Subject: new radio-controlled ball-playing car

Hello,

We want to add a ball-launcher robot car to our toy range. It should drive up to a loose ball, pick it up off the floor, aim high or low and shoot it, all from the hand controller. We plan to sell 30,000 a year.

It plays with our hollow 60 mm ball, which weighs 5 g. At its highest aim the shot should carry at least 1 m, and the ball must stay aboard when the car brakes hard. Driving speed should be at least 0.4 m/s. It's for dry, level indoor floors.

The car is sold as a kit of finished modules. The buyer puts it together at a table with the small hand tools in the box, and plugs in the wiring without being able to mix up the polarity. The car has to go into our standard carton, 310 x 230 x 220 mm inside, and should weigh less than 1 kg so that a child can carry it.

Power comes from one 3.7 V rechargeable lithium cell, the only voltage we stock. We promise 40 minutes of mixed play. It must charge from an ordinary USB lead without the battery compartment being opened, and that compartment may open only with a tool.

Children will hold the wheels, block whatever moves and pick the car up by its sides. None of that may break it. If the radio signal is lost, everything must stop. It has to work with our existing 2.4 GHz hand controller, so please leave that out of the design.

Materials, production methods and suppliers are up to you.

Regards,
Product management

# The design

**What the ball asks for**

A 5 g ball weighs 0.05 N, so payload hardly matters. Its size does: a 60 mm ball needs a barrel about 70 mm across, and the barrel has to come down to the floor between the wheels. The real loads come from children: a held wheel, a blocked arm, a barrel pushed against its stop, a grip across the wheels. Every driven axis therefore gets a slip clutch or a current limit.

**Room for a barrel between the wheels**

I put two driven 65 mm wheels in front, 153 mm apart, and two trailing casters behind. Each wheel's gearbox lies along the inside of its side rail. That leaves 74.6 mm between the gearboxes for a barrel of 69.6 mm, or 2.5 mm a side. The barrel's rear screw lugs stand out further and clear by only about 0.7 mm. The shaft's end play takes 0.3 of that, so bush play and tolerances must be worked out.

This gap settles how to shoot. Two spinning wheels gripping the ball would need room beside the barrel, where there is 2.5 mm, or below it, where the floor is 5 mm away when it's lowered. A spring-driven striker behind the ball fits on the barrel's own axis.

For aiming, I could tilt the barrel alone inside a fixed housing. The launcher's front end lies about 105 mm ahead of the pivot, so over 30 degrees it sweeps 2 x 105 x sin 15° = 54 mm, and the housing would have to be that much taller. Instead barrel and body are one unit, which tilts on a shaft between two rear posts from 1 to 31 degrees above level.

**Getting the ball in and keeping it**

Lowered, the barrel's lip is about 2 mm off the floor. The ball's centre must climb from 30 to 40 mm, up two runners. Two arms sweep it in, hinged 101 mm apart. Arms short enough to miss each other would end at 50 mm. At 80.5 mm they reach 30 mm further ahead, but they cross. So one is a fork and the other a tongue that passes between its prongs.

Each arm has an N10 gear motor, geared 2.4:1: 0.025 x 2.4 x 0.81 = 0.049 N m, or 0.6 N at the tip. The catch over the ball needs about 0.3 N to pass. A sprung dog clutch skips at 0.088 N m, when an arm is knocked or reaches its stop.

The catch is an acetal leaf whose nose presses the seated ball back with about 0.06 N, slightly more than the ball's weight. That just covers a 1 g stop, but creep and tolerances can use up the 0.4 mm of press, which must be worked out.

**The shot**

An N30 gear motor turns a cam, whose pin draws the striker back 15 mm and slips off. The spring, at 0.29 N/mm, goes from 8 to 23 mm of compression: 6.6 N and 0.067 J. Turning the cam takes at most about 0.048 N m, against 0.07 rated. The striker hits after a 10 mm run and follows through 5 mm into a TPE buffer. I estimate that the ball takes 0.03 J and leaves at 3.6 m/s. A small switch parks the cam with the striker clear of the ball.

**Wheels and lift**

The wheel motors are 180 size, 9,000 rpm, with four stages of 2.8:1, so 61.5:1. Without load, that gives 146 rpm and 0.5 m/s. Rated torque is 0.0012 x 61.5 x 0.9⁴ = 0.048 N m a wheel. Rolling resistance of a tenth of the weight needs 0.013.

A held wheel is the gear case. Limited to 0.74 A, the motor puts 0.117 N m on the axle: 17 N at 7 mm radius. On a 4.5 mm face that's 17 / (4.5 x 0.5 x 0.3) = 25 MPa. With the 2 mm face of the faster gears it would be 56 MPa, too much for acetal, so only the last stage is wide. The axle runs in greased bores of the case.

The lift uses the same motor through 3,470:1, about 16 degrees a second. The tilting unit should weigh about 212 g. Even if all of that hung at the 5 g ball, 143 mm out, the two would need 0.217 x 9.81 x 0.143 = 0.30 N m. The clutch carries 0.35 and skips at 0.45. Without a clutch the current-limited motor could put about 1.9 N m on the stops. Friction in the train should hold the aim with the motor off, which is to be tested. The 4 mm hexagon shaft carries acetal bushes that turn with it in the posts, and steel hubs with set screws clamp gear and body to it without play.

**Frame and pieces at 30,000 a year**

A one-piece plastic tub would save screws, but the buyer's main joints would then be threads in plastic. I choose metal: two 2 mm steel rails, stamped and bent, and a cross beam and two posts sawn from one 22 x 8 mm aluminium extrusion, with M3 threads. Each rail's ledge butts against the cross beam, so a grip across the wheels doesn't bend the rail at its bend relief.

The rest is mostly moulded. Shells, barrel, cases, arms and pods are ABS, with walls mostly 1.2 to 2 mm and draft on what the tool pulls past. Shell and barrel both split at a plane through the barrel's axis, upright for the shell and level for the barrel. Gears, striker, spindles and bushes are acetal; the lift pinion is PA6 against the acetal large gear. Tyres are TPE, stretched over ABS hubs.

The springs are coiled from steel wire. Motors, screws, pins, collars, switches, connectors, cell and cable wrap are bought. One board is to carry radio, controller, three dual motor drivers and charger.

**Leads, assembly, service**

Five wrapped leads arch from the drives to keyed two-way plugs in the roof. The sockets lie near the pivot, so tilting moves the plugs by 23 mm at most.

The factory builds each side with rail, wheel drive, arm and wheel, and also the lift drive and the body. The buyer bolts casters, sides and posts to the cross beam, adds the lift drive, passes the shaft through posts, gear and body, fits the bushes, locks the collars and hubs, and plugs in the leads. The lift drive's two mounting screws and the screw of its pinion still cut into plastic, so they shouldn't be refitted often. The cell sits behind a door with two captive screws, and the USB port's opening is in the tail.

**Check against the request**

- Carton: met, about 277 x 214 x 165 mm with the arms 22 degrees open. Raised fully, the barrel's mouth reaches about 177 mm. With the arms swung wide the car is about 250 mm across, so they must be packed forward.
- Mass under 1 kg: met, 816 g.
- Speed of 0.4 m/s: met at 3.7 V. With the motor's rolling and stall torque, 0.5 x (1 - 0.00032 / 0.006) = 0.47 m/s.
- Shot of 1 m: to be tested. I estimate 1.3 m at 31 degrees, less a tenth or so for air drag. A short shot needs a stiffer spring.
- Pick-up: to be tested. I expect it to work up to a friction of about 0.4 between ball and plastic. From about 0.5 the ball may lock at the lip while the clutches skip; the ramp must then be flatter.
- Ball kept when braking: to be tested, given the thin margin. With the barrel down, closed arms back up the catch.
- 40 minutes: to be tested. 350 mAh at an assumed 0.5 A average gives 42. That margin goes as the cell ages, so the average must be worked out, or the cell enlarged.
- 3.7 V cell, tool-only door: met, one cell behind two screws.
- Charging with the door shut: not shown. Port and charger aren't in the model yet.
- Kit with hand tools and keyed plugs: met, once the M3 screws have a locking patch instead of threadlocker. The five plugs are alike, though, so the leads must be marked for their sockets. Building time is to be tested.
- Rough handling: not met yet. Clutches and current limits protect the gears when something is blocked, but a wheel that a child twists by force has no clutch. A quick twist with 9 N at the tread takes its teeth to acetal's yield, about 65 MPa, so one must be added. Motor heat with a wheel held for long is to be tested. All six motors at their current limits would draw 3 A, above the 2 A resettable fuse, which may then trip, so the controller must time out stalled motors.
- Signal loss and pairing with your controller: to be tested. The drivers short the motors when the signal goes.

One weakness stays open: with barrel up and arms open, a loose ball can roll under the body. Reversing frees it, but please tell me whether you want a guard there.

design.py (build123d, millimetres) builds the pieces and their assembly, and ends with product, the parts list, where each made piece names the folder of its shop programs. Its other words: bodies: what moves as one, the first standing still; joins: how the copies of a body hold; joints: a tree, each at 0 in the pose drawn; stops: copies that meet at the end of a range; couples: gears, screws, belts and cables; followers: pushed along until they touch; rolls: how it runs on the floor; springs: their two ends; cables: drawn only; order: each copy with the way it comes from, and how far; show: about six seconds of the product at work; along: threaded on before the wire is fixed; slings: cloth or cord fast to two bodies; limbs: a latch, tab or flap that bends as part of its piece; yearly: how many are made in a year; spec: the ratings, loads, sizes and flows of such a product; drives: what moves each axis; tools: tool points with their payload. Part 1 of 4:

FILE: design.py
"""Ball-launcher robot car. x runs to the rear, the robot's left is -y, the origin lies on the floor under the wheel axle."""
import functools
import math

from build123d import *


RIGHT, LEFT = 1, -1
DRAFT, RIB_DRAFT = 1.0, 0.6
WALL, RIB = 1.5, 1.2
PLAY = 0.2  # of moulded running fits, on the diameter
TIGHT, PIN_TIGHT = 0.05, 0.03  # of press fits in plastic, and of a thin pin in ABS
SMALL_PILOT, SMALL_CLEAR, SMALL_SINK, SMALL_BOSS = 1.75, 2.4, 4.7, 4.4  # for ST2.2 tapping screws
LARGE_PILOT, LARGE_CLEAR, LARGE_BOSS = 2.3, 3.2, 5.8  # for ST2.9 tapping screws
M3, M3_CLEAR = 3, 3.4  # the M3 screws go in with threadlocker
PIN = 2  # ISO 2338 gear pins, and the casters' axles

# Frame
FRAME_Z, RAIL_TOP, RAIL_T, RAIL_Y = 19.5, 42, 2, 64.5
RAIL_FRONT, RAIL_BEND_R, RAIL_CORNER_R = -24, 2, 1.5
LEDGE_X, LEDGE_W, LEDGE_HOLE_Y = (-10, 123), 15, 55
BEAM_W, BEAM_T, BEAM_X, BEAM_SCREWS = 22, 8, 137, 14
BEAM_GROOVE_W, BEAM_GROOVE_D, BEAM_EDGE_R, BEAM_THREAD = 2.4, 0.8, 0.6, 8
POST_TOP, CAP_T = 91, 2
RAIL_IN = RAIL_Y - RAIL_T
RAIL_REAR = BEAM_X + BEAM_W / 2
TOE_X, TOE_Y = BEAM_X - BEAM_W / 2, 58.5  # the ledge's toe butts against the cross beam and takes a push on the wheel's side
BEAM_Z = FRAME_Z + BEAM_T / 2
BEAM_SCREW_X = (BEAM_X - BEAM_SCREWS / 2, BEAM_X + BEAM_SCREWS / 2)

# Greased gearing, module 0.5, the same in all gearboxes
MODULE, PINION_TEETH, WHEEL_TEETH, SHIFT, BACKLASH = 0.5, 10, 28, 0.3, 0.1
WHEEL_FACE, COMPOUND_L, LEVEL, MOTOR_PINION_L = 2, 4.5, 2.3, 4
CROWN_R, CROWN_DISC, CROWN_TOOTH, CROWN_L, CROWN_BELOW = (6.9, 8.1), 1.3, 1.05, 5.3, 3.25
CROWN_FLANKS = ((1.1, 0.44), (1.6, 0.26))  # root and tip width at the inner and the outer end
STAGE = WHEEL_TEETH / PINION_TEETH
GEAR_STEP = MODULE * (PINION_TEETH + WHEEL_TEETH) / 2
SPACER = 3.8  # as wide as the next wheel leaves room for
DOGS, DOG_H, DOG_TIP, DOG_FLANK, GREASED = 6, 0.6, 0.6, 30, 7  # of the slip clutches; the last is the angle of friction

# 180 motor
MOTOR_D, MOTOR_FLATS, MOTOR_L, MOTOR_CAP = 20.4, 15.4, 32, 5
MOTOR_BOSS, MOTOR_BOSS_H, MOTOR_SHAFT, MOTOR_SHAFT_L, MOTOR_PINION_AT = 6.15, 1.6, 2, 7.5, 1.8
MOTOR_TABS, MOTOR_TAB_L = ((-3, 5.4), (3, 5.4)), 2
MOTOR_RPM, MOTOR_RATED, MOTOR_STALL, STAGE_YIELD = 9000, 0.0012, 0.006, 0.9

# Micro gear motors N30 and N10: gearbox and shaft are the same
N30_W, N30_H, N30_GEARS, N30_SHAFT, N30_FLAT, N30_SHAFT_L, N30_CAN, N10_CAN = 12, 10, 9, 3, 2.5, 10, 20, 12
N30_RPM, N30_RATED, N30_STALL, N30_STALL_A = 60, 0.07, 0.22, 0.9
N10_RPM, N10_RATED, N10_STALL, N10_STALL_A = 50, 0.025, 0.075, 0.35

# The cell's volts; each bridge limits its current to 0.2 V across a sense resistor
VOLTS, SENSE_VOLTS, SENSE_OHMS = 3.7, 0.2, {"wheel": 0.27, "lift": 0.68, "arm": 0.68, "launcher": 0.33}

# Wheel
WHEEL_R, WHEEL_Y, TYRE_W = 32.5, 67, 19
TREAD, TREAD_GAP, TREAD_BLOCKS, SHOULDER_R, SHOULDER_W, SIDEWALL_R = 1, 0.6, 16, 29.6, 5, 27.8
SLOTS, SLOT_R, SLOT_SWEEP, SPOKE, TYRE_WEB = 24, (19.6, 22.4, 24.2, 27), (0, 6, 13, 19), 1.2, 2
HUB_D, HUB_Z, HUB_LIP_D, HUB_LIP, HUB_KEYS = 33, (0.5, 16), 35.6, 1.5, 6
TYRE_STRETCH = 0.5  # on the radius; it keeps the tyre against the hub's lip
CELL, CELL_RIB, CELL_DEEP, HUB_BOSS, HUB_FLOOR = 9.4, 0.9, 3.5, 8.6, 9.5
AXLE_D, AXLE_FLATS, AXLE_JOURNAL, AXLE_FLAT_L = 5.4, 4.5, 3.9, 8

# Wheel drive, about the axle
CASE_X, CASE_STEP_X, CASE_IN, CASE_H = (-12, 83.5), (3.5, 7), (42, 37.3), 11
CASE_BEARING, CASE_MOTOR_Y, CASE_MOTOR_X = 8.6, 50, 40.1
CASE_SCREWS, CASE_SEAT, CASE_FEET, CASE_RIVET = ((14.25, 41.6), (79, 50)), 3, (23, 36.5), 58.5
CASE_SADDLES, CASE_PIN_L, RIVET_D, RIVET_HEAD, RIVET_HEAD_H = (45, 67), 22, 3.6, 5.6, 3
RIVET_SLOT, RIVET_FLATS, CASE_ROUND = 1.4, 2, RAIL_BEND_R + 0.5
LEAD_AT, LEAD_PLATE, LEAD_COLLAR, LEAD_COLLAR_L, LEAD_HOLE = (56, 51), 13, 10, 7, 5.6
CROWN_Y = CASE_MOTOR_Y - CROWN_BELOW - CROWN_DISC
WHEEL_GEAR_Y = (CROWN_Y + 3 + LEVEL, CROWN_Y + 3)
AXLE_GEAR_Y, AXLE_GEAR_FACE, AXLE_GEAR_CORE = WHEEL_GEAR_Y[0] + LEVEL, 4.5, 9.4
FINAL_L = COMPOUND_L - WHEEL_FACE + AXLE_GEAR_FACE
AXLE_Y = (CASE_IN[0] + WALL + 0.3, WHEEL_Y + HUB_FLOOR)

# Lift
PIVOT_X, PIVOT_Z, LIFT_RANGE = 131, 67.5, (-23, 7)
SHAFT_AF, SHAFT_HALF, SHAFT_CENTRE_D, SHAFT_CENTRE_L, SHAFT_TIP = 4, 82, 2.5, 3, 3.6
SHAFT_BORE, LEAD_IN = 4.8, 0.4  # of the round holes that the hexagon passes
KEY_W, KEY_BELOW, KEY_ABOVE, KEY_L, KEY_BORE, KEY_SEAT, KEY_WALL = 8, 4, 6, 14, 4.7, 2.6, 1.6  # steel hubs that clamp gear and body to the shaft
END_PLAY = 0.3  # at each post
BUSH_D, BUSH_FLANGE, BUSH_FLANGE_T, COLLAR_D, COLLAR_BORE, COLLAR_L = 7, 9, 1, 9, 5, 5
LIFT_MODULE, LIFT_TEETH, LIFT_PINION_TEETH, LIFT_BACKLASH = 0.8, 72, 10, 0.16
BIG_Y, BIG_FACE, BIG_WEB, BIG_RIM_R, BIG_HUB = 51, 4, 2.2, 25.2, 10
BIG_HOLES = ((8.6, 4, 3.2, 0), (13, 8, 4.4, 22.5), (18, 8, 3.4, 0))  # radius, count, diameter, first angle
STOP_R, STOP_AT, STOP_D, STOP_ARM, STOP_POCKET, STOP_DEEP = 11.5, 45, 4.5, 3, 10.5, 2.6  # the gear's peg ends the lift at both sides of a pocket in the post
OUTPUT_X = 143
OUTPUT_Z = PIVOT_Z - math.sqrt((LIFT_MODULE * (LIFT_TEETH + LIFT_PINION_TEETH) / 2) ** 2 - (OUTPUT_X - PIVOT_X) ** 2)

# Lift drive, about its output; z runs outward from the post
BOX_X, BOX_TOP, BOX_BULGE, BOX_H, BOX_PLATE = (-3.5, 21.6), 46.8, 9.4, 19, 1.6
BOX_LUG, BOX_LUG_D, BOX_LUG_H, BOX_STUB_D, BOX_STUB_H, BOX_PEG = (-9, -5.3), (6.4, 4.6), (9, 14), 8.4, 29.5, 2.4
BOX_MOUNTS, BOX_SCREWS = ((0, 16.2), (0, 30)), ((18.4, -6.2), (18.4, 43.6))
BOX_LEAD, BOX_LEAD_HOLE, WIRE_HOLE = (40.2, 10.2), (-8.9, 6.7), 2.6
BOX_PIN_L, BOX_PIN_Z, FIRST_LEVEL, TRAIN_ANGLE = 16, (2.2, 2.2, -0.4), 16.8, 12
SOCKET_H, COVER_L, COVER_W, COVER_H, COVER_R, COVER_LUG_Y, COVER_LUG_T = 29, 26.5, 24.4, 19.4, 13.7, 12, 2
COVER_SLOTS, COVER_SLOT_FROM = ((3.5, 3.6), (3.6, 2.2)), 4  # place and width on the sides, and on the flats
CLUTCH_Z, CLUTCH_FLANGE, CLUTCH_THRUST, CLUTCH_DOGS, CLUTCH_PILOT, CLUTCH_PILOT_L = (2, 5.3), 11, 7.4, (3.2, 5.2), 3, 5
FLANGE_SEAT, FLANGE_POCKET, PLATE_FLOOR, LIFT_FINAL_FACE = 1.1, CLUTCH_FLANGE + 1.6, 1, 1.5  # the output's flange lies in the plate, which leaves room for a wide last stage
CLUTCH_WIRE, CLUTCH_SPRING_D, CLUTCH_COILS, CLUTCH_FREE, CLUTCH_SEAT, CLUTCH_SPIGOT, CLUTCH_GUIDE = 0.6, 3.4, 9, 10.8, 19.5, 2.5, 14.5
OUTPUT_Z_STEPS = (-16.4, -BEAM_T - RAIL_T - END_PLAY)  # end and shoulder
CLUTCH_SPRING_L = BOX_STUB_H - WALL - CLUTCH_SEAT
PINION_FACE, PINION_HUB, PINION_WEB = 6, 7.6, 6.5
TRAIN_X = GEAR_STEP * math.cos(math.radians(TRAIN_ANGLE))
TRAIN_Y = [GEAR_STEP * (math.sin(math.radians(TRAIN_ANGLE)) + k) for k in (3, 2, 1, 0)]  # motor and three pins
TRAIN_PINS = (1, 2, 1, 2, 3)  # the pin of each compound gear, from the motor on
GEAR_LEVELS = [FIRST_LEVEL - k * LEVEL for k in range(len(TRAIN_PINS))]
LIFT_FINAL_L = GEAR_LEVELS[-1] - CLUTCH_Z[0]

# Arms, about their hinges
HINGE_X, HINGE_Y, ARM_OPEN, ARM_RANGE = -37, 50.5, 22, (-108.5, 40)  # shut, and wide open
BRACKET_R, BRACKET_REAR, BRACKET_IN, BRACKET_Z = 12, 24.8, 8.6, (21.5, 41)
COLUMN_X, COLUMN_D, COLUMN_BORE, COLUMN_TOP, COLUMN_LOBE, BRACKET_PEG, LID_SCREW = 18, 11.4, 9.2, 44.6, 5.6, (6.4, -3.4), (12.4, -6.2)
BRACKET_SCREW_X, BRACKET_SCREWS, LID_LEDGES = 21.8, (27, 36.5), (120, 240)
FOOT_D, FOOT_Z, SPINDLE_D, SPINDLE_Z, SPINDLE_TOP, SPINDLE_FLATS = 10.4, 19.2, 6.8, (16.5, 48), 5.5, 4.2
LEVER_AT, LEVER_R, LEVER_W, LEVER_H = 150, (5, 7.5), 3.6, 3  # the lug that meets the arm's stops
ARM_STOP = ((3.5, 0), (7.8, 0), (7, 2.6), (3.5, 5), (-2, 3), (-2, 2.2))  # a buttress on the lid's bearing: outward, and back from its face
ARM_TEETH, IDLER_TEETH, ARM_PINION_TEETH, ARM_MOTOR_Z = 36, 14, 15, 47
ARM_GEAR_Z, IDLER_Z, IDLER_PIN_Z, ARM_PINION_Z, PINION_SPIGOT = (30.8, 34.8), (31.3, 39.3), 26.5, (35.8, 46), 3
ARM_FLANGE, ARM_DOGS, JOURNAL_D, JOURNAL_Z = 15.6, (5.6, 7.6), 7.6, 38.8
COIL_WIRE, COIL_D, COIL_TURNS, COIL_FREE, COIL_Z = 0.7, 7.4, 3, 11.5, ARM_GEAR_Z[0] + WALL
KNUCKLE_D, KNUCKLE_Z, BLADE, HAUNCH, HAUNCH_L, RIM_H = 7.8, (41.3, 53.2), (1.4, 4.1), 1.8, 16, 0.6
ARM_L, ARM_ROOT, ARM_MID, ARM_EDGE_R = 80.5, 12.8, 40.4, 0.5
PRONG_APART, PRONG_R, FORK_NOTCH, FORK_NOTCH_H = 30, 2.7, 24.5, 10.6
TONGUE_R, TONGUE_WINDOW = 3.6, ((16, 5.6), (42, 2.2))  # place and half height of the window's ends
COIL_L = JOURNAL_Z - COIL_Z
IDLER_R, IDLER_STEP = MODULE * (ARM_TEETH + IDLER_TEETH) / 2, MODULE * ((IDLER_TEETH + ARM_PINION_TEETH) / 2 + 2 * SHIFT)  # from the hinge, and from the motor
IDLER_AT = math.degrees(math.acos((IDLER_R ** 2 + COLUMN_X ** 2 - IDLER_STEP ** 2) / (2 * IDLER_R * COLUMN_X)))

# Pods over the arms' motors, about the middle of the face; z runs to the rear
POD_X, POD_Z, POD_WALL = -28, 57.5, 1.2
POD_ROWS = ((0, 11.4, -9.9, 8.8, 4.6), (4.5, 16, -10.7, 13.6, 3.5), (38, 17.6, -11.2, 18.7, 3.5))  # z, width, bottom, top, radius of the lower corners
POD_REAR = ((19, -14), (23, -4), (15, 3.2), (20.5, 9), (36.2, 15.4), (36.2, 22))
FACE_RECESS, FACE_OVAL, FACE_DEEP, FACE_Y, FACE_BACK = (9.2, 16.2), (6.6, 13.4), 0.9, -0.4, 2.4
POD_LEAD_Z, POD_LEAD_D = 30, 7
POD_SCREW, POD_FOOT, POD_FOOT_SEAT, POD_FOOT_TOP = (17.2, 8.1), (14.6, 20.6, 5.9, 10.5), 1, -7.6  # the first two about the hinge

# Casters, about the swivel
CASTER_X, CASTER_Y, TRAIL, ROLLER_R, ROLLER_W = 142, 37.5, 13, 8, 10
SWIVEL_D, SWIVEL_L, WASHER_D, WASHER_BORE, WASHER_T = 4, 4, 7, 3.2, 0.5  # the shoulder bears on a washer, beside the beam's groove
CASTER_W, CASTER_FRONT, CASTER_Z, CASTER_NOSE, CASTER_PIN_L = 15, -6, (5, FRAME_Z - WASHER_T - 0.15), 10.7, 14
CASTER_BLOCK_Z = FRAME_Z - WASHER_T - SWIVEL_L + 0.15

# Body: u runs back along the barrel from the ball's centre, v up from it
TILT, PIVOT_UV, BALL_D = 24, (140, 30), 60
BARREL_WALL, SEAM_U, SEAM_R = 2, -8, 34.8
VISOR, LIP = ((-58, 41.6), (-34, 38.4)), ((-31, 39.6), (-19, 36.8))  # u and radius of the flare
BARREL_BACK = ((14, 33.6), (19.5, 32.4), (24, 30), (24.2, 31.2), (26.4, 31), (26.7, 28.6), (34.8, 14.6))
VISOR_EDGE = ((-8, 0), (-8.8, 7.2), (-12.8, 14.5), (-21.6, 21.8), (-32, 27.8), (-44.6, 33.2), (-51.8, 37), (-55.4, 43))
LIP_EDGE = ((-8, 0), (-9.2, 7.3), (-12, 14.6), (-16.6, 21.6), (-21.4, 27), (-25, 32.4), (-27.6, 41))
LIP_THIN = 0.3  # the share of the wall that is left at the scoop's edge
SHELL_FRONT, SHELL_WALL = 35, 2
NECK, NECK_BORE, NECK_FLANGE, NECK_FIT = 24, 20, 30, 0.25  # the shell's front wall fills the groove between the barrel's back and its flange
NECK_U = (32.6, SHELL_FRONT + SHELL_WALL + NECK_FIT, SHELL_FRONT + SHELL_WALL + NECK_FIT + BARREL_WALL)
TAIL_D, TAIL_U, BULKHEAD_U, BULKHEAD_T = 23.4, 45, 43.8, 1.6  # the shells clamp the barrel's tail in a bulkhead
BARREL_LUGS, LUG_H, LUG_T = ((0, 36.4), (20.5, 34.2)), 8.5, 2
RUNNER_Y, RUNNER_RAMP, RUNNER_RISE, SEAT_Y = 12, (-25, -6), 7, (8.8, 10.4)  # ribs under and behind the ball
LEAF, LEAF_W, LEAF_T = ((-21, 37), (21, 33.6), (33, 33.6), (47, 30.6)), 6, 1.4  # the underside of the catch, from its tip to its tail
FIN_U, FIN_T, NOSE_R, NOSE_AT, NOSE_PRESS, CATCH_SCREW = (-20, -10), 1.6, 3, 120, 0.4, 26
SHELL_ROWS = (  # u, belly, half width, height and half width of the crease, roof, its half width
    (SHELL_FRONT, -17.5, 23.5, 12.4, 20.5, 17.8, 11), (50.5, -18, 27, 17.5, 22.5, 25.4, 11), (66, -19, 29, 22.5, 23.5, 32.4, 11),
    (81.5, -20, 30, 26.5, 24, 37.2, 11), (97, -20.6, 30, 29.3, 24, 40, 11), (112.5, -19.6, 30, 29, 24.4, 41, 11),
    (128, -11.6, 29.4, 27, 24.6, 40.4, 11), (143.5, -4, 28, 23, 24, 37.8, 10.5), (159, 3, 23, 17.5, 19.5, 27, 8))
WINDOW = ((39, 0.5), (63, 1.5), (69.5, 8), (65, 14.6), (52, 13.8), (39, 9.6))
PANE_SEAT, PANE_PROUD, PANE_LEDGE, PANE_FLOOR = 1, 0.4, 1.2, 20.5
LENS, LENS_SEAT, LENS_PROUD = ((-15, -1.4), (-15, 3), (3, 4), (16, 0.6), (9, -4.2)), 0.2, 1.1  # on the shoulder
LENS_AT, LENS_ALONG, LENS_OUT = (75, 29.6, 18.4), (1, 0.3, 0), (-0.24, 0.8, 0.6)
SILL, SILL_W, SILL_OUT, SILL_DOME = ((50, -10.6), (86, -5.2)), 9, 33, 1.4
FACETS = (((54.5, 16.5), (61.5, 17.5), (66, 24.4), (55.5, 21.7)), ((99, 28), (105, 33.4), (120, 34), (130, 31.5), (139, 25.5), (147, 20.5), (134, 22), (116, 24.8)))  # over the window, and on the rear shoulder
SIDE_BLOCKS = ((36.6, 42.6, -11, -1, 28), (47, 55.5, -7, -1, 33.4))  # u, v and half width
REAR_PANEL = ((108, -10), (128, -5), (133, -1.5), (110, 0.5))
SHELL_SCREWS, SHELL_SEAT, SHELL_SPIGOT = ((73, -11.6), (55, 18.6), (93, 31.6), (147.5, 4.6)), 4, 1.4
NOSE_SCREW, NOSE_SEAT, NOSE_SCREW_L = (52.5, -12.2), 30, 38
SHAFT_BOSS, SHAFT_BOSS_OUT, SET_SCREW_AT, KEY_HOLE = 8, 21.5, TILT - 30, 3

# Bought switches
DETECTOR_CASE, DETECTOR_H, DETECTOR_PINS = (-5, 5.5, -3.2, 3), 3.5, ((-3, -2), (3, -2))  # about the lever's pivot
DETECTOR_LEVER, DETECTOR_LEVER_W, DETECTOR_LEVER_Z, DETECTOR_SWING = 8, 1.2, (1.1, 2.5), 55
SLIDE_SWITCH_L = 8.6  # body length along the travel
SLIDE_SWITCH_W = 4.4  # body width
SLIDE_SWITCH_H = 4.5  # body height, along the lever
SLIDE_SWITCH_TURN = 90  # 0: lever up from the board, 90: lever level with the board
SLIDE_SWITCH_MID = 2.2  # height of the body's middle above the board
SLIDE_SWITCH_LEVER = 6  # how far the lever stands out
SLIDE_SWITCH_LEVER_X = 2  # lever size along the travel
SLIDE_SWITCH_LEVER_Y = 1.5  # lever size across
SLIDE_SWITCH_TRAVEL = 2  # travel from one position to the next
SLIDE_SWITCH_WAYS = 2  # positions
SLIDE_SWITCH_PINS = [[-2, 0], [0, 0], [2, 0]]  # pins' places on the board, x and y
SLIDE_SWITCH_PEGS = [-4.1, 4.1]  # x of the frame's solder legs, if it has them
SLIDE_SWITCH_PIN = 0.6  # pin width

# Launcher, in the body's u and v, z to the left
STRIKER_D, STRIKER_L, STRIKER_FLANGE, STRIKER_FLANGE_T, STRIKER_BORE, STRIKER_SEAT = 11.2, 45, 15, 2.5, 8.2, 25
FOLLOW_THROUGH, SLIDE_PLAY = 5, 0.15  # how far the striker runs on past the seated ball's back; its play on the rails
WING, WING_LOW, GUIDE_TAB, GUIDES, SPRING_RIBS, BRACES = (10.7, 14.2), -3, (4, 11), (48.6, 63), (90, 94.6), (6.7, 5)
SPRING_WIRE, SPRING_D, SPRING_COILS, SPRING_FREE = 0.6, 7.2, 16, 52
CAM_UV, CAM_Z, CAM_R, CAM_DISC, CAM_HUB, CRANK_R, CRANK_D = (76, 15), 10, 11, (4.6, 6.4), 6.4, 9.4, 3
CAM_PARK, DETECTOR_UV = 210, (83.5, -12.5)  # the cycle switch stops the cam here, with the striker drawn clear of the ball
STRIKER_U = BALL_D / 2 - FOLLOW_THROUGH
FLANGE_U = STRIKER_U + STRIKER_L
WING_TOP = CAM_UV[1] - N30_H / 2 - 0.6
COCKED = CAM_UV[0] - CRANK_R * math.sin(math.radians(CAM_PARK)) + CRANK_D / 2 - FLANGE_U
STROKE = CAM_UV[0] + math.sqrt(CRANK_R ** 2 - (CAM_UV[1] - WING_TOP) ** 2) + CRANK_D / 2 - FLANGE_U
BUFFER_L = FLANGE_U - GUIDES[1] - RIB / 2
SPRING_L = SPRING_RIBS[1] - RIB / 2 - STRIKER_U - STRIKER_SEAT - COCKED
TRIP = (FLANGE_U + STRIKER_FLANGE_T + COCKED - DETECTOR_UV[0], -STRIKER_FLANGE / 2 - DETECTOR_UV[1])  # the flange's edge, from the lever's pivot
TRIPPED = math.degrees(math.atan2(*TRIP) + math.asin(DETECTOR_LEVER_W / 2 / math.hypot(*TRIP)))

# Receiver and cell, in the body's u and v
BOARD = ((78, -16.8), (113, -16.6), (133, -5), (141, -1), (141, 10.4), (157.1, 10.4), (157.1, 22.2), (135.2, 22.2), (135.2, 35.4), (97, 35.4), (97, 26.5), (89, 26.5), (89, 8), (97, 8), (97, -8.4), (78, -8.4))
PH_SIZE, PH_PLUG, PH_PITCH, PH_REACH = (5.9, 4.5, 6), (4.6, 3.3, 6.8), 2, 6.25  # JST PH, 2 ways
BOARD_T, BOARD_TOP, BOARD_HOLES = 1.6, -PH_SIZE[1] / 2, ((92.5, 12), (120, 24), (116, -10))
ROOF_PITCH, ROOF_SOCKET_V, ROOF_SLOT, BOOT_Z = 8, 30.2, PH_SIZE[1] / 2 + 0.1, (6.4, 10.9, 17)
ROOF_SOCKETS = [100 + ROOF_PITCH * k for k in range(5)]
INNER_SOCKET, SUPPLY_PADS, SUPPLY_PITCH = (92.4, 21.5), (102, -4), 2.5
PORT_UV, PORT_W = (154.9, 16.3), 8.94  # USB Type-C receptacle
SWITCH_UV, SWITCH_HOLES = (105, -14.6), [*[(x, 0.9) for x, _ in SLIDE_SWITCH_PINS], *[(x, 1.5) for x in SLIDE_SWITCH_PEGS]]
BAY, BAY_Z, DOOR_SCREWS, DOOR_T, DOOR_NECK, DOOR_HOLE = (94, 129, -7, 26), (21, 30.6), ((90.4, 5), (132.6, 5)), 1.6, (1.6, 3.5), 1.9
BAY_SOCKET, INLINE_SOCKET, INLINE_PLUG, CRADLE_H = (103.5, 20.4), (9.8, 5.8, 13), (8, 4, 7, 4), 2.8  # the plug: width, height, length in and out of the socket
CELL_SIZE, CELL_UV, CELL_PAD = (32, 20, 7), (111.5, 3.8), (20, 12, 4)

# Wrapped leads: the control points of each arch from its collar to its plug, the first and the last straight ahead
WRAP_D, WRAP_WALL, WRAP_GAP, WRAP_PITCH, WRAP_SPINE, WRAP_SQUEEZE, WIRE_D, SUPPLY_D = 7.6, 0.7, 1.3, 8.6, 1.8, 0.2, 0.9, 1.3
WRAP_WAYS = {
    "Right wheel": (10, (62, 49, 75), (65, 37, 57), (10, 84, 220), 40),
    "Right arm": (13, (-6, 78, 197), (67, 1, 134), (54, 37, 201), 43),
    "Left wheel": (10, (81, -38, 150), (26, -86, 138), (150, 28, 166), 10),
    "Lift": (28, (83, -88, 132), (182, -1, 132), (41, -80, 106), 63),
    "Left arm": (10, (7, -57, 105), (27, -51, 70), (18, -47, 242), 87)}

BASE = (Align.CENTER, Align.CENTER, Align.MIN)
CUT = Mode.SUBTRACT


def tan(degrees):
    return math.tan(math.radians(degrees))


def polar(r, degrees):
    return r * math.cos(math.radians(degrees)), r * math.sin(math.radians(degrees))


def at(z):
    return Plane.XY.offset(z)


def along_x(x):
    """Sketch in y and z, extrude toward +x."""
    return Plane.YZ.offset(x)


def along_y(y):
    """Sketch in z and x, extrude toward +y."""
    return Plane.ZX.offset(y)


def bosses(places, z0, z1, d, mode=Mode.ADD, draft=RIB_DRAFT, on=Plane.XY):
    """Round bosses of diameter d at z0, which narrow toward z1."""
    h = abs(z1 - z0)
    with Locations(*[Plane(on.from_local_coords((x, y, z0)), on.x_dir, on.z_dir * (z1 - z0)) for x, y in places]):
        if draft:
            Cone(d / 2, d / 2 - h * tan(draft), h, align=BASE, mode=mode)
        else:
            Cylinder(d / 2, h, align=BASE, mode=mode)


def pins(places, z0, z1, d, on=Plane.XY):
    bosses(places, z0, z1, d, Mode.ADD, 0, on)


def holes(places, z0, z1, d, on=Plane.XY):
    bosses(places, z0, z1, d, CUT, 0, on)


def pilots(places, z0, z1, d, on=Plane.XY):
    """Tapered holes for tapping screws, which enter at z0."""
    bosses(places, z0, z1, d + 0.1, CUT, RIB_DRAFT, on)


def prism(face, height, angle):
    with BuildPart() as part:
        extrude(face, amount=abs(height), dir=(0, 0, 1))
        if angle:
            draft(part.faces().filter_by(Plane.XY, reverse=True), Plane.XY, angle)
        if height < 0:
            mirror(about=Plane.XY, mode=Mode.REPLACE)
    return part.part


def drafted(sketch, z0, z1, mode=Mode.ADD, draft=DRAFT, on=Plane.XY):
    """The sketch, true to size at z0, narrowing toward z1."""
    add([on.offset(z0) * prism(face, z1 - z0, draft) for face in sketch.faces()], mode=mode)


def outline(corners, radius=0):
    with BuildSketch() as sketch:
        area = sum(a[0] * b[1] - a[1] * b[0] for a, b in zip(corners, [*corners[1:], corners[0]]))
        Polygon(*(corners if area > 0 else corners[::-1]), align=None)
        if radius:
            fillet(sketch.vertices(), radius)
    return sketch.sketch


def oblong(x0, x1, y0, y1, radius=0):
    return outline([(x0, y0), (x1, y0), (x1, y1), (x0, y1)], radius)


def inset(sketch, by):
    with BuildSketch() as smaller:
        add(sketch)
        offset(amount=-by)
    return smaller.sketch


def lead_in(place, z, way, d):
    """The cone that leads into a hole of diameter d, whose mouth lies at z."""
    bosses([place], z, z + way * 2 * LEAD_IN, d + 2 * LEAD_IN, CUT, 45)


def ribs(tips, root, tip, mode=Mode.ADD):
    """Ribs (x0, x1, y0, y1) of that size at their tip, thicker toward the root."""
    g = abs(root - tip) * tan(RIB_DRAFT)
    for x0, x1, y0, y1 in tips:
        drafted(oblong(x0 - g, x1 + g, y0 - g, y1 + g), root, tip, mode, RIB_DRAFT)


def flatted(d, flats, wide=None):
    with BuildSketch() as sketch:
        Circle(d / 2)
        Rectangle(wide or d + 1, flats, mode=Mode.INTERSECT)
    return sketch.sketch


def hexagon(across, turn=0):
    with BuildSketch() as sketch:
        RegularPolygon(across / 2, 6, major_radius=False, rotation=turn)
    return sketch.sketch


def oval(width, y0, y1):
    with BuildSketch() as sketch:
        with Locations((0, (y0 + y1) / 2)):
            SlotOverall(y1 - y0, width, rotation=90)
    return sketch.sketch


@functools.cache
def teeth(count, module=MODULE, backlash=BACKLASH):
    """Involute teeth of 20 degrees, the first on +x; pinions are shifted out and wheels in."""
    shift = SHIFT if count < 17 else -SHIFT
    pitch, pressure = module * count / 2, math.radians(20)
    base, root, tip = pitch * math.cos(pressure), pitch + module * (shift - 1.25), pitch + module * (shift + 0.9)

    def half(r):
        roll = math.acos(min(base / r, 1))
        return math.degrees((math.pi / 2 + 2 * shift * math.tan(pressure) - backlash / 2 / module) / count + math.tan(pressure) - pressure - math.tan(roll) + roll)

    start = max(base, root)
    radii, step = (start, (start + tip) / 2, tip), 360 / count
    with BuildSketch() as sketch:
        with BuildLine():
            for a in (k * step for k in range(count)):
                for side in (-1, 1):
                    ThreePointArc(*[polar(r, a + side * half(r)) for r in radii])
                    if start > root:
                        Line(polar(root, a + side * half(start)), polar(start, a + side * half(start)))
                Line(polar(tip, a - half(tip)), polar(tip, a + half(tip)))
                Line(polar(root, a + half(start)), polar(root, a + step - half(start)))
        make_face()
    return sketch.sketch


def gear(count, z0, z1, **tooth):
    drafted(teeth(count, **tooth), z0, z1, draft=0)


def dogs(radii, floor, play=0, mode=Mode.ADD):
    """A clutch's face teeth, which stand on a flange and enter the gear above it."""
    root, tip, top = DOG_TIP / 2 + DOG_H / tan(DOG_FLANK) + play, DOG_TIP / 2 + play / 2, floor + DOG_H + play
    with BuildPart(mode=Mode.PRIVATE) as dog:
        with BuildSketch(along_x(radii[0] - 4 * play)):
            add(outline([(-root, floor), (-tip, top), (tip, top), (root, floor)]))
        extrude(amount=radii[1] - radii[0] + 8 * play)
    with PolarLocations(0, DOGS):
        add(dog.part, mode=mode)


def coil_spring(d, wire, length):
    with BuildPart() as part:
        pins(O, 0, length, d)
        holes(O, 0, length, d - 2 * wire)
    return part.part


def d_shaft(play=0):
    with BuildSketch() as sketch:
        Circle(N30_SHAFT / 2 + play / 2)
        with Locations((0, N30_FLAT - N30_SHAFT / 2 + play / 2)):
            Rectangle(N30_SHAFT + 1, N30_SHAFT, align=(Align.CENTER, Align.MIN), mode=CUT)
    return sketch.sketch


def mesh(angle, count, way, other):
    """How a gear of other teeth stands that lies in the direction way from one that stands at angle."""
    return (way + 180 + 180 / other - (angle - way) * count / other) % 360


O = [(0, 0)]


# ---- Frame

RAIL_HOLES = [(0, WHEEL_R, CASE_BEARING + PLAY), (OUTPUT_X, OUTPUT_Z, AXLE_D + 0.5), *[(x, BEAM_Z, M3_CLEAR) for x in BEAM_SCREW_X], *[(HINGE_X + BRACKET_SCREW_X, z, SMALL_CLEAR) for z in BRACKET_SCREWS]]
LEDGE_HOLES = [(CASE_RIVET, RIVET_D + 0.9), *[(x, LARGE_CLEAR) for x in CASE_FEET]]
RELIEF_W, RELIEF_R, RELIEF_Z = 2, 0.8, FRAME_Z + RAIL_T + RAIL_BEND_R + 1


def rail(side):
    outer = RAIL_BEND_R + RAIL_T
    with BuildPart() as part:
        with BuildSketch(Plane.XZ.offset(-RAIL_Y)):
            add(oblong(RAIL_FRONT, RAIL_REAR, FRAME_Z, RAIL_TOP, RAIL_CORNER_R))
            add(oblong(LEDGE_X[0] - RELIEF_W, LEDGE_X[1] + RELIEF_W, FRAME_Z - 1, FRAME_Z + outer), mode=CUT)
            for x in (LEDGE_X[0] - RELIEF_W, LEDGE_X[1]):
                add(oblong(x, x + RELIEF_W, FRAME_Z - 1, RELIEF_Z, RELIEF_R), mode=CUT)
            for x, z, d in RAIL_HOLES:
                with Locations((x, z)):
                    Circle(d / 2, mode=CUT)
        extrude(amount=RAIL_T)
        with BuildSketch(along_x(LEDGE_X[0])):  # the ledge under the wheel drive
            with Locations((RAIL_Y - outer, FRAME_Z + outer)):
                Circle(outer)
                Circle(RAIL_BEND_R, mode=CUT)
                Rectangle(outer, outer, align=(Align.MIN, Align.MAX), mode=Mode.INTERSECT)
            add(oblong(RAIL_Y - LEDGE_W, RAIL_Y - outer, FRAME_Z, FRAME_Z + RAIL_T))
        extrude(amount=LEDGE_X[1] - LEDGE_X[0])
        drafted(oblong(LEDGE_X[1], TOE_X, RAIL_Y - LEDGE_W, TOE_Y), FRAME_Z, FRAME_Z + RAIL_T, draft=0)
        fillet(part.edges().filter_by(Axis.Z).filter_by_position(Axis.Y, TOE_Y - 0.1, TOE_Y + 0.1), RELIEF_R)
        fillet(part.edges().filter_by(Axis.Z).group_by(Axis.Y)[0], RAIL_CORNER_R)
        for x, d in LEDGE_HOLES:
            holes([(x, LEDGE_HOLE_Y)], FRAME_Z, FRAME_Z + RAIL_T, d)
        if side == LEFT:
            mirror(about=Plane.XZ, mode=Mode.REPLACE)
    return part.part


def make_right_rail():
    return rail(RIGHT)


def make_left_rail():
    return rail(LEFT)


def beam_section():
    with BuildSketch() as sketch:
        RectangleRounded(BEAM_W, BEAM_T, BEAM_EDGE_R)
        with Locations((0, BEAM_T / 2), (0, -BEAM_T / 2)):
            Rectangle(BEAM_GROOVE_W, 2 * BEAM_GROOVE_D, mode=CUT)
    return sketch.sketch


BEAM_ENDS = [(x - BEAM_X, 0) for x in BEAM_SCREW_X]
POST_L, CROSS_L, TAP_DRILL, TAP_RUN = POST_TOP - FRAME_Z, 2 * RAIL_IN, 2.5, 2
CASTER_HOLES = [(RAIL_IN + side * CASTER_Y, CASTER_X - BEAM_X) for side in (LEFT, RIGHT)]
POST_HOLES = [(x - BEAM_X, z - FRAME_Z, d) for x, z, d in [(PIVOT_X, PIVOT_Z, BUSH_D), (OUTPUT_X, OUTPUT_Z, AXLE_D + PLAY / 2), *[(x, BEAM_Z, M3_CLEAR) for x in BEAM_SCREW_X], *[(OUTPUT_X + x, OUTPUT_Z + y, LARGE_CLEAR) for x, y in BOX_MOUNTS]]]
STOP_WAY = polar(STOP_R, STOP_AT - sum(LIFT_RANGE) / 2)
POST_POCKET = (PIVOT_X + STOP_WAY[0] - BEAM_X, PIVOT_Z + STOP_WAY[1] - FRAME_Z)
DRILL_POINT = STOP_POCKET / 2 / tan(59)


def tapped(z, way):
    holes(BEAM_ENDS, z, z + way * BEAM_THREAD, M3)
    holes(BEAM_ENDS, z, z + way * (BEAM_THREAD + TAP_RUN), TAP_DRILL)


def make_post():
    """One piece for both sides; on the right, the lift drive's holes and the stop's pocket stay empty."""
    with BuildPart() as part:
        extrude(beam_section(), amount=POST_L)
        tapped(POST_L, -1)
        for x, z, d in POST_HOLES:
            holes([(z, x)], -BEAM_T, BEAM_T, d, along_y(0))
        holes([POST_POCKET[::-1]], BEAM_T / 2, BEAM_T / 2 - STOP_DEEP, STOP_POCKET, along_y(0))
        with Locations(Plane((POST_POCKET[0], BEAM_T / 2 - STOP_DEEP, POST_POCKET[1]), z_dir=(0, -1, 0))):
            Cone(STOP_POCKET / 2, 0.1, DRILL_POINT, align=BASE, mode=CUT)
    return part.part


def make_cross_beam():
    with BuildPart() as part:
        extrude(beam_section(), amount=CROSS_L)
        tapped(0, 1)
        tapped(CROSS_L, -1)
        holes(CASTER_HOLES, -BEAM_T, BEAM_T, M3, along_y(0))
    return part.part


def make_post_cap():
    with BuildPart() as part:
        with BuildSketch():
            RectangleRounded(BEAM_W, BEAM_T, CAP_T / 2)
            with Locations(*BEAM_ENDS):
                Circle(M3_CLEAR / 2, mode=CUT)
        extrude(amount=CAP_T)
    return part.part


CASTER_TAIL = (TRAIL + 3.3, ROLLER_R)
CASTER_PROFILE = ((TRAIL + 0.6, ROLLER_R + 3.8), (7.6, ROLLER_R + 4.4), (7, CASTER_Z[1]), (CASTER_FRONT - 1, CASTER_Z[1]), (CASTER_FRONT - 1, CASTER_NOSE), (3.4, CASTER_Z[0]), (TRAIL, CASTER_Z[0]))


def caster_pockets(mode):
    """The room between the cheeks, for the roller and for the swivel's head."""
    low, top = CASTER_Z
    cheek = ROLLER_W / 2 + 0.4
    drafted(oblong(TRAIL - ROLLER_R - 0.8, 2 * TRAIL, -cheek, cheek), low, top, mode, RIB_DRAFT)
    drafted(oblong(CASTER_FRONT - 2, TRAIL, -cheek, cheek), low, CASTER_BLOCK_Z, mode, RIB_DRAFT)


def make_caster_fork():
    low, top = CASTER_Z
    with BuildPart() as part:
        drafted(oblong(CASTER_FRONT, CASTER_TAIL[0] + 0.5, -CASTER_W / 2, CASTER_W / 2, 0.8), low, top, draft=RIB_DRAFT)
        with BuildSketch(Plane.XZ):
            with BuildLine():
                Polyline(*CASTER_PROFILE)
                ThreePointArc(CASTER_PROFILE[-1], CASTER_TAIL, CASTER_PROFILE[0])
            make_face()
        extrude(amount=CASTER_W, both=True, mode=Mode.INTERSECT)
        caster_pockets(CUT)
        bosses(O, top, CASTER_BLOCK_Z, SWIVEL_D + 1.3 * PLAY, CUT)
        holes([(ROLLER_R, TRAIL)], -CASTER_W, CASTER_W, PIN - TIGHT, along_y(0))
    return part.part


def make_caster_roller():
    half, web = ROLLER_W / 2, 0.9
    with BuildPart() as part:
        with BuildSketch(Plane.XZ):
            with BuildLine():
                for s in (-1, 1):
                    Polyline((PIN / 2 + PLAY / 2, 0), (PIN / 2 + PLAY / 2, s * half), (2.5, s * half), (2.6, s * web), (4.6, s * web), (4.7, s * half), (ROLLER_R - 1.8, s * half))
                ThreePointArc((ROLLER_R - 1.8, -half), (ROLLER_R, 0), (ROLLER_R - 1.8, half))
            make_face()
        revolve(axis=Axis.Z)
    return part.part


# ---- Gears of the wheel and lift drives

def make_motor_pinion():
    with BuildPart() as part:
        gear(PINION_TEETH, 0, MOTOR_PINION_L)
        holes(O, 0, MOTOR_PINION_L, MOTOR_SHAFT - TIGHT)
    return part.part


def compound_gear(length, face=WHEEL_FACE):
    with BuildPart() as part:
        gear(WHEEL_TEETH, 0, face)
        gear(PINION_TEETH, face, length)
        holes(O, 0, length, PIN + PLAY)
    return part.part


def make_compound_gear():
    return compound_gear(COMPOUND_L)


def make_final_gear():
    """Its long pinion meets the axle's gear over the whole face."""
    return compound_gear(FINAL_L)


def make_lift_final_gear():
    """Its long pinion meets the clutch gear over the whole face, also while that rides up its dogs."""
    return compound_gear(LIFT_FINAL_L, LIFT_FINAL_FACE)


def make_crown_gear():
    top = CROWN_DISC + CROWN_TOOTH
    with BuildPart() as tooth:
        loft([along_x(r) * outline([(-root / 2, CROWN_DISC), (root / 2, CROWN_DISC), (tip / 2, top), (-tip / 2, top)]) for r, (root, tip) in zip(CROWN_R, CROWN_FLANKS)], ruled=True)
    with BuildPart() as part:
        pins(O, 0, CROWN_DISC, 2 * CROWN_R[1] + 0.2)
        with PolarLocations(0, WHEEL_TEETH):
            add(tooth.part)
        gear(PINION_TEETH, CROWN_DISC, CROWN_L)
        holes(O, 0, CROWN_L, PIN + PLAY)
    return part.part


def make_wheel_axle():
    first, last = AXLE_Y
    with BuildPart() as part:
        bosses(O, AXLE_GEAR_Y, first, AXLE_JOURNAL)
        gear(WHEEL_TEETH, AXLE_GEAR_Y, AXLE_GEAR_Y + AXLE_GEAR_FACE)
        bosses(O, AXLE_GEAR_Y + AXLE_GEAR_FACE, AXLE_GEAR_Y + WHEEL_FACE, AXLE_GEAR_CORE, CUT)
        bosses(O, AXLE_GEAR_Y + WHEEL_FACE, last - AXLE_FLAT_L, AXLE_D)
        drafted(axle_end(), last - AXLE_FLAT_L, last, draft=RIB_DRAFT)
        pilots(O, last, last - 13, SMALL_PILOT)
    return part.part


def axle_end(play=0):
    return flatted(AXLE_D - 0.25 + play, AXLE_FLATS + play)


# ---- Wheel drive

def case_outline():
    front, rear = CASE_X
    return outline([(front, CASE_IN[0]), (CASE_STEP_X[0], CASE_IN[0]), (CASE_STEP_X[1], CASE_IN[1]), (rear, CASE_IN[1]), (rear, RAIL_IN), (front, RAIL_IN)], WALL + 0.5)


CASE_PINS = [GEAR_STEP * k for k in (1, 2, 3)]


@functools.cache
def case_half():
    floor, w = CASE_H - WALL, SPACER / 2
    a, b, c = CASE_PINS
    gear_a, gear_b = WHEEL_GEAR_Y
    stops = [(a, gear_a - 0.1 - RIB), (a, gear_a + FINAL_L + 0.1), (b, CROWN_Y - 0.4 - RIB), (b, gear_b + COMPOUND_L + 0.1), (c, CROWN_Y - 0.1 - RIB), (c, CROWN_Y + CROWN_L + 0.1)]
    thrust, back = AXLE_GEAR_Y + AXLE_GEAR_FACE + 0.2, CASE_MOTOR_X + MOTOR_L + 0.1
    inner, outer = CASE_IN[1] + 0.7, RAIL_IN - 0.7
    with BuildPart() as part:
        drafted(case_outline(), 0, CASE_H, draft=RIB_DRAFT)
        chamfer(part.faces().sort_by(Axis.Z)[-1].edges(), 1.2)
        drafted(inset(case_outline(), WALL), 0, floor, CUT, RIB_DRAFT)
        with BuildSketch(along_y(RAIL_IN - WALL / 2)):  # bearing, which enters the rail
            Circle(CASE_BEARING / 2)
            Rectangle(CASE_BEARING, CASE_BEARING, align=(Align.MIN, Align.CENTER), mode=Mode.INTERSECT)
        extrude(amount=WALL / 2 + RAIL_T + 0.4)
        # seats of pins, axle and motor
        ribs([(x - w, x + w, y, y + RIB) for x, y in stops], floor, 0)
        ribs([(b - 3.2, b - 1.2, gear_b - 0.1 - RIB, gear_b - 0.1), (-3.4, 3.4, AXLE_Y[0] + 1.2, AXLE_Y[0] + 1.2 + RIB), (-5.6, 5.6, thrust, thrust + RIB)], floor, 0)
        (sx, sy), stop = CASE_SCREWS[0], stops[2][1]
        ribs([(sx - RIB / 2, sx + RIB / 2, sy, stop + RIB), (sx, b - 1.5, stop, stop + RIB)], floor, 0)
        ribs([(CASE_MOTOR_X - WALL, CASE_MOTOR_X - 0.1, inner, outer)], floor, 0)
        for y0, y1, x0, x1 in ((inner, CASE_MOTOR_Y - 4.5, inner, CASE_MOTOR_Y - 7), (CASE_MOTOR_Y + 4.5, outer, CASE_MOTOR_Y + 7, outer)):
            ribs([*[(x, x + RIB, y0, y1) for x in CASE_SADDLES], (back, back + RIB, x0, x1)], floor, 0)
        with BuildSketch(along_x(CASE_MOTOR_X)):
            with Locations((CASE_MOTOR_Y, 0)):
                add(flatted(MOTOR_D + 0.1, MOTOR_FLATS + 0.1))
        extrude(amount=MOTOR_L - 1, mode=CUT)
        holes([(CASE_MOTOR_Y, 0)], CASE_MOTOR_X - 2, CASE_MOTOR_X + 1, MOTOR_BOSS + 0.1, along_x(0))
        holes([(0, x) for x in CASE_PINS], CASE_IN[1] + 3, RAIL_IN - 3, PIN + 0.05, along_y(0))
        holes(O, AXLE_Y[0] + 0.5, AXLE_GEAR_Y, AXLE_JOURNAL + 0.1, along_y(0))
        holes(O, AXLE_GEAR_Y, RAIL_Y + 1, AXLE_D + 0.1, along_y(0))
    return part.part


CASE_FOOT_Z = 3.3


def case_base(side):
    with BuildPart() as part:
        add(case_half())
        feet = [(x, LEDGE_HOLE_Y) for x in CASE_FEET]
        bosses(CASE_SCREWS, CASE_H - WALL, 0, SMALL_BOSS + 2.2)
        pilots(CASE_SCREWS, 0, CASE_H - 2, SMALL_PILOT)
        bosses(feet, CASE_H - WALL, CASE_FOOT_Z, LARGE_BOSS)
        pilots(feet, CASE_H, CASE_FOOT_Z, LARGE_PILOT)
        holes([(CASE_RIVET, LEDGE_HOLE_Y)], CASE_H - WALL, CASE_H, RIVET_D + 0.15)
        with BuildSketch(along_x(CASE_X[0])):  # this edge is rounded to clear the rail's bend
            with Locations((RAIL_IN - CASE_ROUND, CASE_H - CASE_ROUND)):
                Rectangle(2 * CASE_ROUND, 2 * CASE_ROUND, align=(Align.MIN, Align.MIN))
                Circle(CASE_ROUND, mode=CUT)
        extrude(amount=CASE_X[1] - CASE_X[0], mode=CUT)
        if side == LEFT:
            mirror(about=Plane.XZ, mode=Mode.REPLACE)
        mirror(about=Plane.XY, mode=Mode.REPLACE)
    return part.part


def lead_collar(place, z, on=Plane.XY):
    """The square plate and collar that hold a wrap."""
    x, y = place
    drafted(oblong(x - LEAD_PLATE / 2, x + LEAD_PLATE / 2, y - LEAD_PLATE / 2, y + LEAD_PLATE / 2, 0.6), z - 0.4, z + RIB, on=on)
    bosses([place], z + RIB, z + RIB + LEAD_COLLAR_L, LEAD_COLLAR, on=on)
    bosses([place], z + RIB + LEAD_COLLAR_L, z + RIB, WRAP_D - WRAP_SQUEEZE, CUT, on=on)
    holes([place], z - WALL - 0.3, z + RIB, LEAD_HOLE, on)


def case_lid(side):
    with BuildPart() as part:
        add(case_half())
        bosses(CASE_SCREWS, CASE_H - WALL, 0, SMALL_SINK + 2.4)
        bosses(CASE_SCREWS, CASE_H, CASE_SEAT, SMALL_SINK, CUT)
        holes(CASE_SCREWS, 0, CASE_SEAT, SMALL_CLEAR)
        lead_collar(LEAD_AT, CASE_H)
        if side == LEFT:
            mirror(about=Plane.XZ, mode=Mode.REPLACE)
    return part.part


def make_right_drive_base():
    return case_base(RIGHT)


def make_left_drive_base():
    return case_base(LEFT)


def make_right_drive_lid():
    return case_lid(RIGHT)


def make_left_drive_lid():
    return case_lid(LEFT)


def make_push_rivet():
    """It holds the rear of a wheel drive on its ledge; x runs along its split shank, whose flats let the barbs through the hole."""
    grip, r = RAIL_T + WALL + 0.1, RIVET_D / 2
    with BuildPart() as part:
        with BuildSketch():
            Polygon((-RIVET_HEAD_H, 0), (grip + 1.2, 0), (grip + 1.2, r - 0.2), (grip + 0.2, r + 0.38), (grip, r + 0.38), (grip, r), (0, r), (0, RIVET_HEAD / 2), (-RIVET_HEAD_H + 0.4, RIVET_HEAD / 2), (-RIVET_HEAD_H, RIVET_HEAD / 2 - 0.4), align=None)
        revolve(axis=Axis.X)
        drafted(oblong(0, 2 * grip, -RIVET_SLOT / 2, RIVET_SLOT / 2), -RIVET_D, RIVET_D, CUT, 0)
        for s in (-1, 1):
            drafted(oblong(0, 2 * grip, -RIVET_D, RIVET_D), s * RIVET_FLATS / 2, s * RIVET_D, CUT, 0)
    return part.part


# ---- Wheel, about its axis; z runs outward from the tyre's inner side

LIP_Z = HUB_Z[1] - HUB_LIP
CELL_FLOOR = HUB_FLOOR + WALL
HUB_SEAT = CELL_FLOOR + 2


def hub_section(less=0):
    with BuildSketch() as sketch:
        Circle(HUB_D / 2 - less)
        with PolarLocations(HUB_D / 2 - 0.2, HUB_KEYS):  # keys that turn the tyre
            Rectangle(1.8, 2)
    return sketch.sketch

def make_hub():
    rim = HUB_D / 2 - WALL
    with BuildPart() as part:
        drafted(hub_section(), LIP_Z, HUB_Z[0], draft=RIB_DRAFT)
        bosses(O, LIP_Z, HUB_Z[1], HUB_LIP_D, draft=12)
        bosses(O, HUB_Z[0], HUB_FLOOR, 2 * rim - 0.2, CUT)
        bosses(O, HUB_Z[1], CELL_FLOOR + CELL_DEEP, 2 * rim + 0.6, CUT, 10)
        with BuildSketch() as cells:
            with Locations((0, 0), *[polar(r * CELL, a + 60 * k) for r, a in ((1, 0), (math.sqrt(3), 30)) for k in range(6)]):
                RegularPolygon((CELL - CELL_RIB) / 2, 6, major_radius=False, rotation=30)
            Circle(rim, mode=Mode.INTERSECT)
        drafted(cells.sketch, CELL_FLOOR + CELL_DEEP, CELL_FLOOR, CUT)
        bosses(O, CELL_FLOOR, HUB_SEAT, 5.6)
        bosses(O, HUB_FLOOR, HUB_FLOOR - AXLE_FLAT_L + 0.3, HUB_BOSS)
        drafted(axle_end(0.1), HUB_FLOOR - AXLE_FLAT_L + 0.3, HUB_FLOOR, CUT, RIB_DRAFT)
        holes(O, HUB_FLOOR, HUB_SEAT, SMALL_CLEAR)
    return part.part


def tyre_body(below):
    """The tyre without its pattern, so far below the tread."""
    r, lip, k = WHEEL_R - below - 0.15, HUB_LIP_D / 2 + 0.1, SHOULDER_R - below * 0.8
    with BuildPart() as part:
        with BuildSketch(Plane.XZ):
            with BuildLine():
                Polyline((k, TYRE_W - 0.6), (SIDEWALL_R, TYRE_W), (lip, HUB_Z[1]), (lip, LIP_Z), (HUB_D / 2 - 2, LIP_Z), (HUB_D / 2 - 2, HUB_Z[0]), (SIDEWALL_R, 0), (k, 0.6))
                for start, end in (((k, 0.6), (r, SHOULDER_W)), ((r, TYRE_W - SHOULDER_W), (k, TYRE_W - 0.6))):
                    SagittaArc(start, end, -0.5)
                Polyline((r, SHOULDER_W), (r + 0.15, TYRE_W / 2), (r, TYRE_W - SHOULDER_W))
            make_face()
        revolve(axis=Axis.Z)
    return part.part


def tread_block(arrow):
    """One block of the outer row, about +x: an arrow with a groove, or a wedge with three sipes."""
    mid, edge = TYRE_W / 2 + TREAD_GAP, TYRE_W - 1.4
    with BuildPart() as part:
        with BuildSketch(along_x(SIDEWALL_R)):
            if arrow:
                add(outline([(-6.6, mid), (6.6, mid), (4.2, edge - 2), (0, edge), (-4.2, edge - 2)]))
                add(outline([(-3.8, mid + 1.6), (3.8, mid + 1.6), (2.6, edge - 3.2), (0, edge - 2), (-2.6, edge - 3.2)]), mode=CUT)
                add(outline([(-2.2, mid + 1.5), (2.2, mid + 1.5), (1.5, edge - 4), (0, edge - 3.3), (-1.5, edge - 4)]))
            else:
                add(outline([(-4.4, mid), (4.4, mid), (7.2, edge), (-7.2, edge)]))
                with Locations(*[(y, mid + 3.8) for y in (-2.5, 0, 2.5)]):
                    Rectangle(1.1, 4, mode=CUT)
        extrude(amount=WHEEL_R - SIDEWALL_R + 1)
        add(tyre_body(0), rotation=(0, 0, 180), mode=Mode.INTERSECT)
    return part.part


def make_tyre():
    step = 360 / TREAD_BLOCKS
    blocks = [tread_block(True), tread_block(False)]
    half = [180 / SLOTS - math.degrees(SPOKE * 0.75 / r) for r in SLOT_R]
    slot = outline([polar(r, h - a) for r, a, h in zip(SLOT_R, SLOT_SWEEP, half)] + [polar(r, -h - a) for r, a, h in zip(SLOT_R, SLOT_SWEEP, half)][::-1])
    with BuildPart() as core_pin:
        drafted(slot, TYRE_W, TYRE_WEB, draft=RIB_DRAFT)
    with BuildPart() as part:
        add(tyre_body(TREAD))
        inner = [blocks[k % 2].rotate(Axis.Z, (k + 1) * step).mirror(at(TYRE_W / 2)) for k in range(TREAD_BLOCKS)]
        add(inner + [block.rotate(Axis.Z, step).mirror(at(TYRE_W / 2)) for block in inner])
        drafted(hub_section(TYRE_STRETCH), LIP_Z, 0, CUT, RIB_DRAFT)
        with PolarLocations(0, SLOTS):
            add(core_pin.part, mode=CUT)
    return part.part


# ---- Lift

def make_lift_shaft():
    with BuildPart() as part:
        extrude(hexagon(SHAFT_AF), amount=SHAFT_HALF, both=True)
        with BuildSketch(Plane.XZ):  # the ends' chamfers
            add(outline([(0, -SHAFT_HALF), (SHAFT_TIP / 2, -SHAFT_HALF), (SHAFT_TIP / 2 + 1, 1 - SHAFT_HALF), (SHAFT_TIP / 2 + 1, SHAFT_HALF - 1), (SHAFT_TIP / 2, SHAFT_HALF), (0, SHAFT_HALF)]))
        revolve(axis=Axis.Z, mode=Mode.INTERSECT)
        for end in (-1, 1):
            holes(O, end * SHAFT_HALF, end * (SHAFT_HALF - SHAFT_CENTRE_L), SHAFT_CENTRE_D)
    return part.part


def key_outline(more=0, radius=0):
    """A shaft hub's section, so much larger; its set screw lies along +y."""
    return oblong(-KEY_W / 2 - more, KEY_W / 2 + more, -KEY_BELOW - more, KEY_ABOVE + more, radius)


def key_seat(mouth, floor, on=Plane.XY):
    """The pocket that a shaft hub is pressed into, with its lead-in."""
    drafted(key_outline(-TIGHT), mouth, floor, CUT, 0, on)
    drafted(key_outline(LEAD_IN - TIGHT), mouth, mouth + math.copysign(LEAD_IN, floor - mouth), CUT, 45, on)


def make_shaft_hub():
    """Its set screw clamps it on a flat of the shaft, so that the lift has no play"""
    with BuildPart() as part:
        extrude(key_outline(), amount=KEY_L / 2, both=True)
        holes(O, -KEY_L, KEY_L, KEY_BORE)
        for end in (-1, 1):
            lead_in(O[0], end * KEY_L / 2, -end, KEY_BORE)
        holes(O, 0, KEY_ABOVE, M3, along_y(0))
    return part.part


def make_shaft_bush():
    with BuildPart() as part:
        pins(O, 0, BUSH_FLANGE_T, BUSH_FLANGE)
        bosses(O, 0, -BEAM_T + 2, BUSH_D - 0.1)
        drafted(hexagon(SHAFT_AF + 0.3), -BEAM_T + 2, BUSH_FLANGE_T, CUT, RIB_DRAFT)
    return part.part


BIG_HUB_L, BIG_DISH = RAIL_Y - END_PLAY - BIG_Y, (BIG_FACE - BIG_WEB) / 2
BIG_END = BIG_HUB_L + 2


def make_large_gear():
    with BuildPart() as part:
        gear(LIFT_TEETH, 0, BIG_FACE, module=LIFT_MODULE, backlash=LIFT_BACKLASH)
        bosses(O, 0, BIG_DISH, 2 * BIG_RIM_R, CUT, 20)
        bosses(O, BIG_FACE, BIG_FACE - BIG_DISH, 2 * BIG_RIM_R, CUT, 20)
        bosses(O, BIG_FACE - BIG_DISH, BIG_HUB_L, BIG_HUB)
        drafted(Rot(0, 0, STOP_AT) * oblong(0, STOP_R, -STOP_ARM / 2, STOP_ARM / 2), BIG_FACE - BIG_DISH, BIG_HUB_L, draft=RIB_DRAFT)
        bosses([polar(STOP_R, STOP_AT)], BIG_HUB_L + STOP_DEEP, BIG_FACE - BIG_DISH, STOP_D - 0.08, draft=-RIB_DRAFT)
        # the steel hub's seat, and the spigot that enters the post
        drafted(key_outline(KEY_WALL, KEY_WALL), BIG_DISH, BIG_DISH - KEY_SEAT)
        key_seat(BIG_DISH - KEY_SEAT, BIG_DISH)
        bosses(O, BIG_HUB_L, BIG_END, BUSH_D - PLAY)
        bosses(O, BIG_END, BIG_DISH, SHAFT_BORE, CUT, -RIB_DRAFT)
        for r, count, d, first in BIG_HOLES:
            holes([polar(r, first + 360 * k / count) for k in range(count)], -KEY_SEAT, BIG_FACE, d)
    return part.part


def make_lift_pinion():
    end, shoulder = OUTPUT_Z_STEPS
    first = end - PINION_WEB
    with BuildPart() as part:
        drafted(teeth(LIFT_PINION_TEETH, LIFT_MODULE, LIFT_BACKLASH / 2), first + PINION_FACE, first, draft=RIB_DRAFT)
        bosses(O, first + PINION_FACE, shoulder, PINION_HUB)
        drafted(axle_end(0.1), shoulder, end, CUT, RIB_DRAFT)
        holes(O, first, end, SMALL_CLEAR)
    return part.part


def make_lift_output():
    """The output shaft, held endwise between its flange and its pinion"""
    end, shoulder = OUTPUT_Z_STEPS
    with BuildPart() as part:
        bosses(O, FLANGE_SEAT, CLUTCH_Z[0], CLUTCH_FLANGE)
        dogs(CLUTCH_DOGS, CLUTCH_Z[0])
        bosses(O, FLANGE_SEAT, shoulder, AXLE_D)
        drafted(axle_end(), shoulder, end, draft=RIB_DRAFT)
        bosses(O, CLUTCH_Z[0], CLUTCH_Z[0] - CLUTCH_PILOT_L - 0.3, CLUTCH_PILOT + PLAY / 2, CUT)
        pilots(O, end, end + 8, SMALL_PILOT)
    return part.part


def make_clutch_gear():
    """At a stop it alone rides up the output's dogs, against the spring on its stem"""
    low, top = CLUTCH_Z
    with BuildPart() as part:
        gear(WHEEL_TEETH, low, top)
        dogs(CLUTCH_DOGS, low, 0.03, CUT)
        bosses(O, low, low - CLUTCH_PILOT_L, CLUTCH_PILOT)
        bosses(O, top, low + WHEEL_FACE, AXLE_GEAR_CORE, CUT)
        bosses(O, low + WHEEL_FACE, CLUTCH_SEAT, AXLE_JOURNAL)
        bosses(O, CLUTCH_SEAT, CLUTCH_SEAT + CLUTCH_SPIGOT, CLUTCH_SPRING_D - 2 * CLUTCH_WIRE - 0.1)
    return part.part


def make_clutch_spring():
    return coil_spring(CLUTCH_SPRING_D, CLUTCH_WIRE, CLUTCH_SPRING_L)
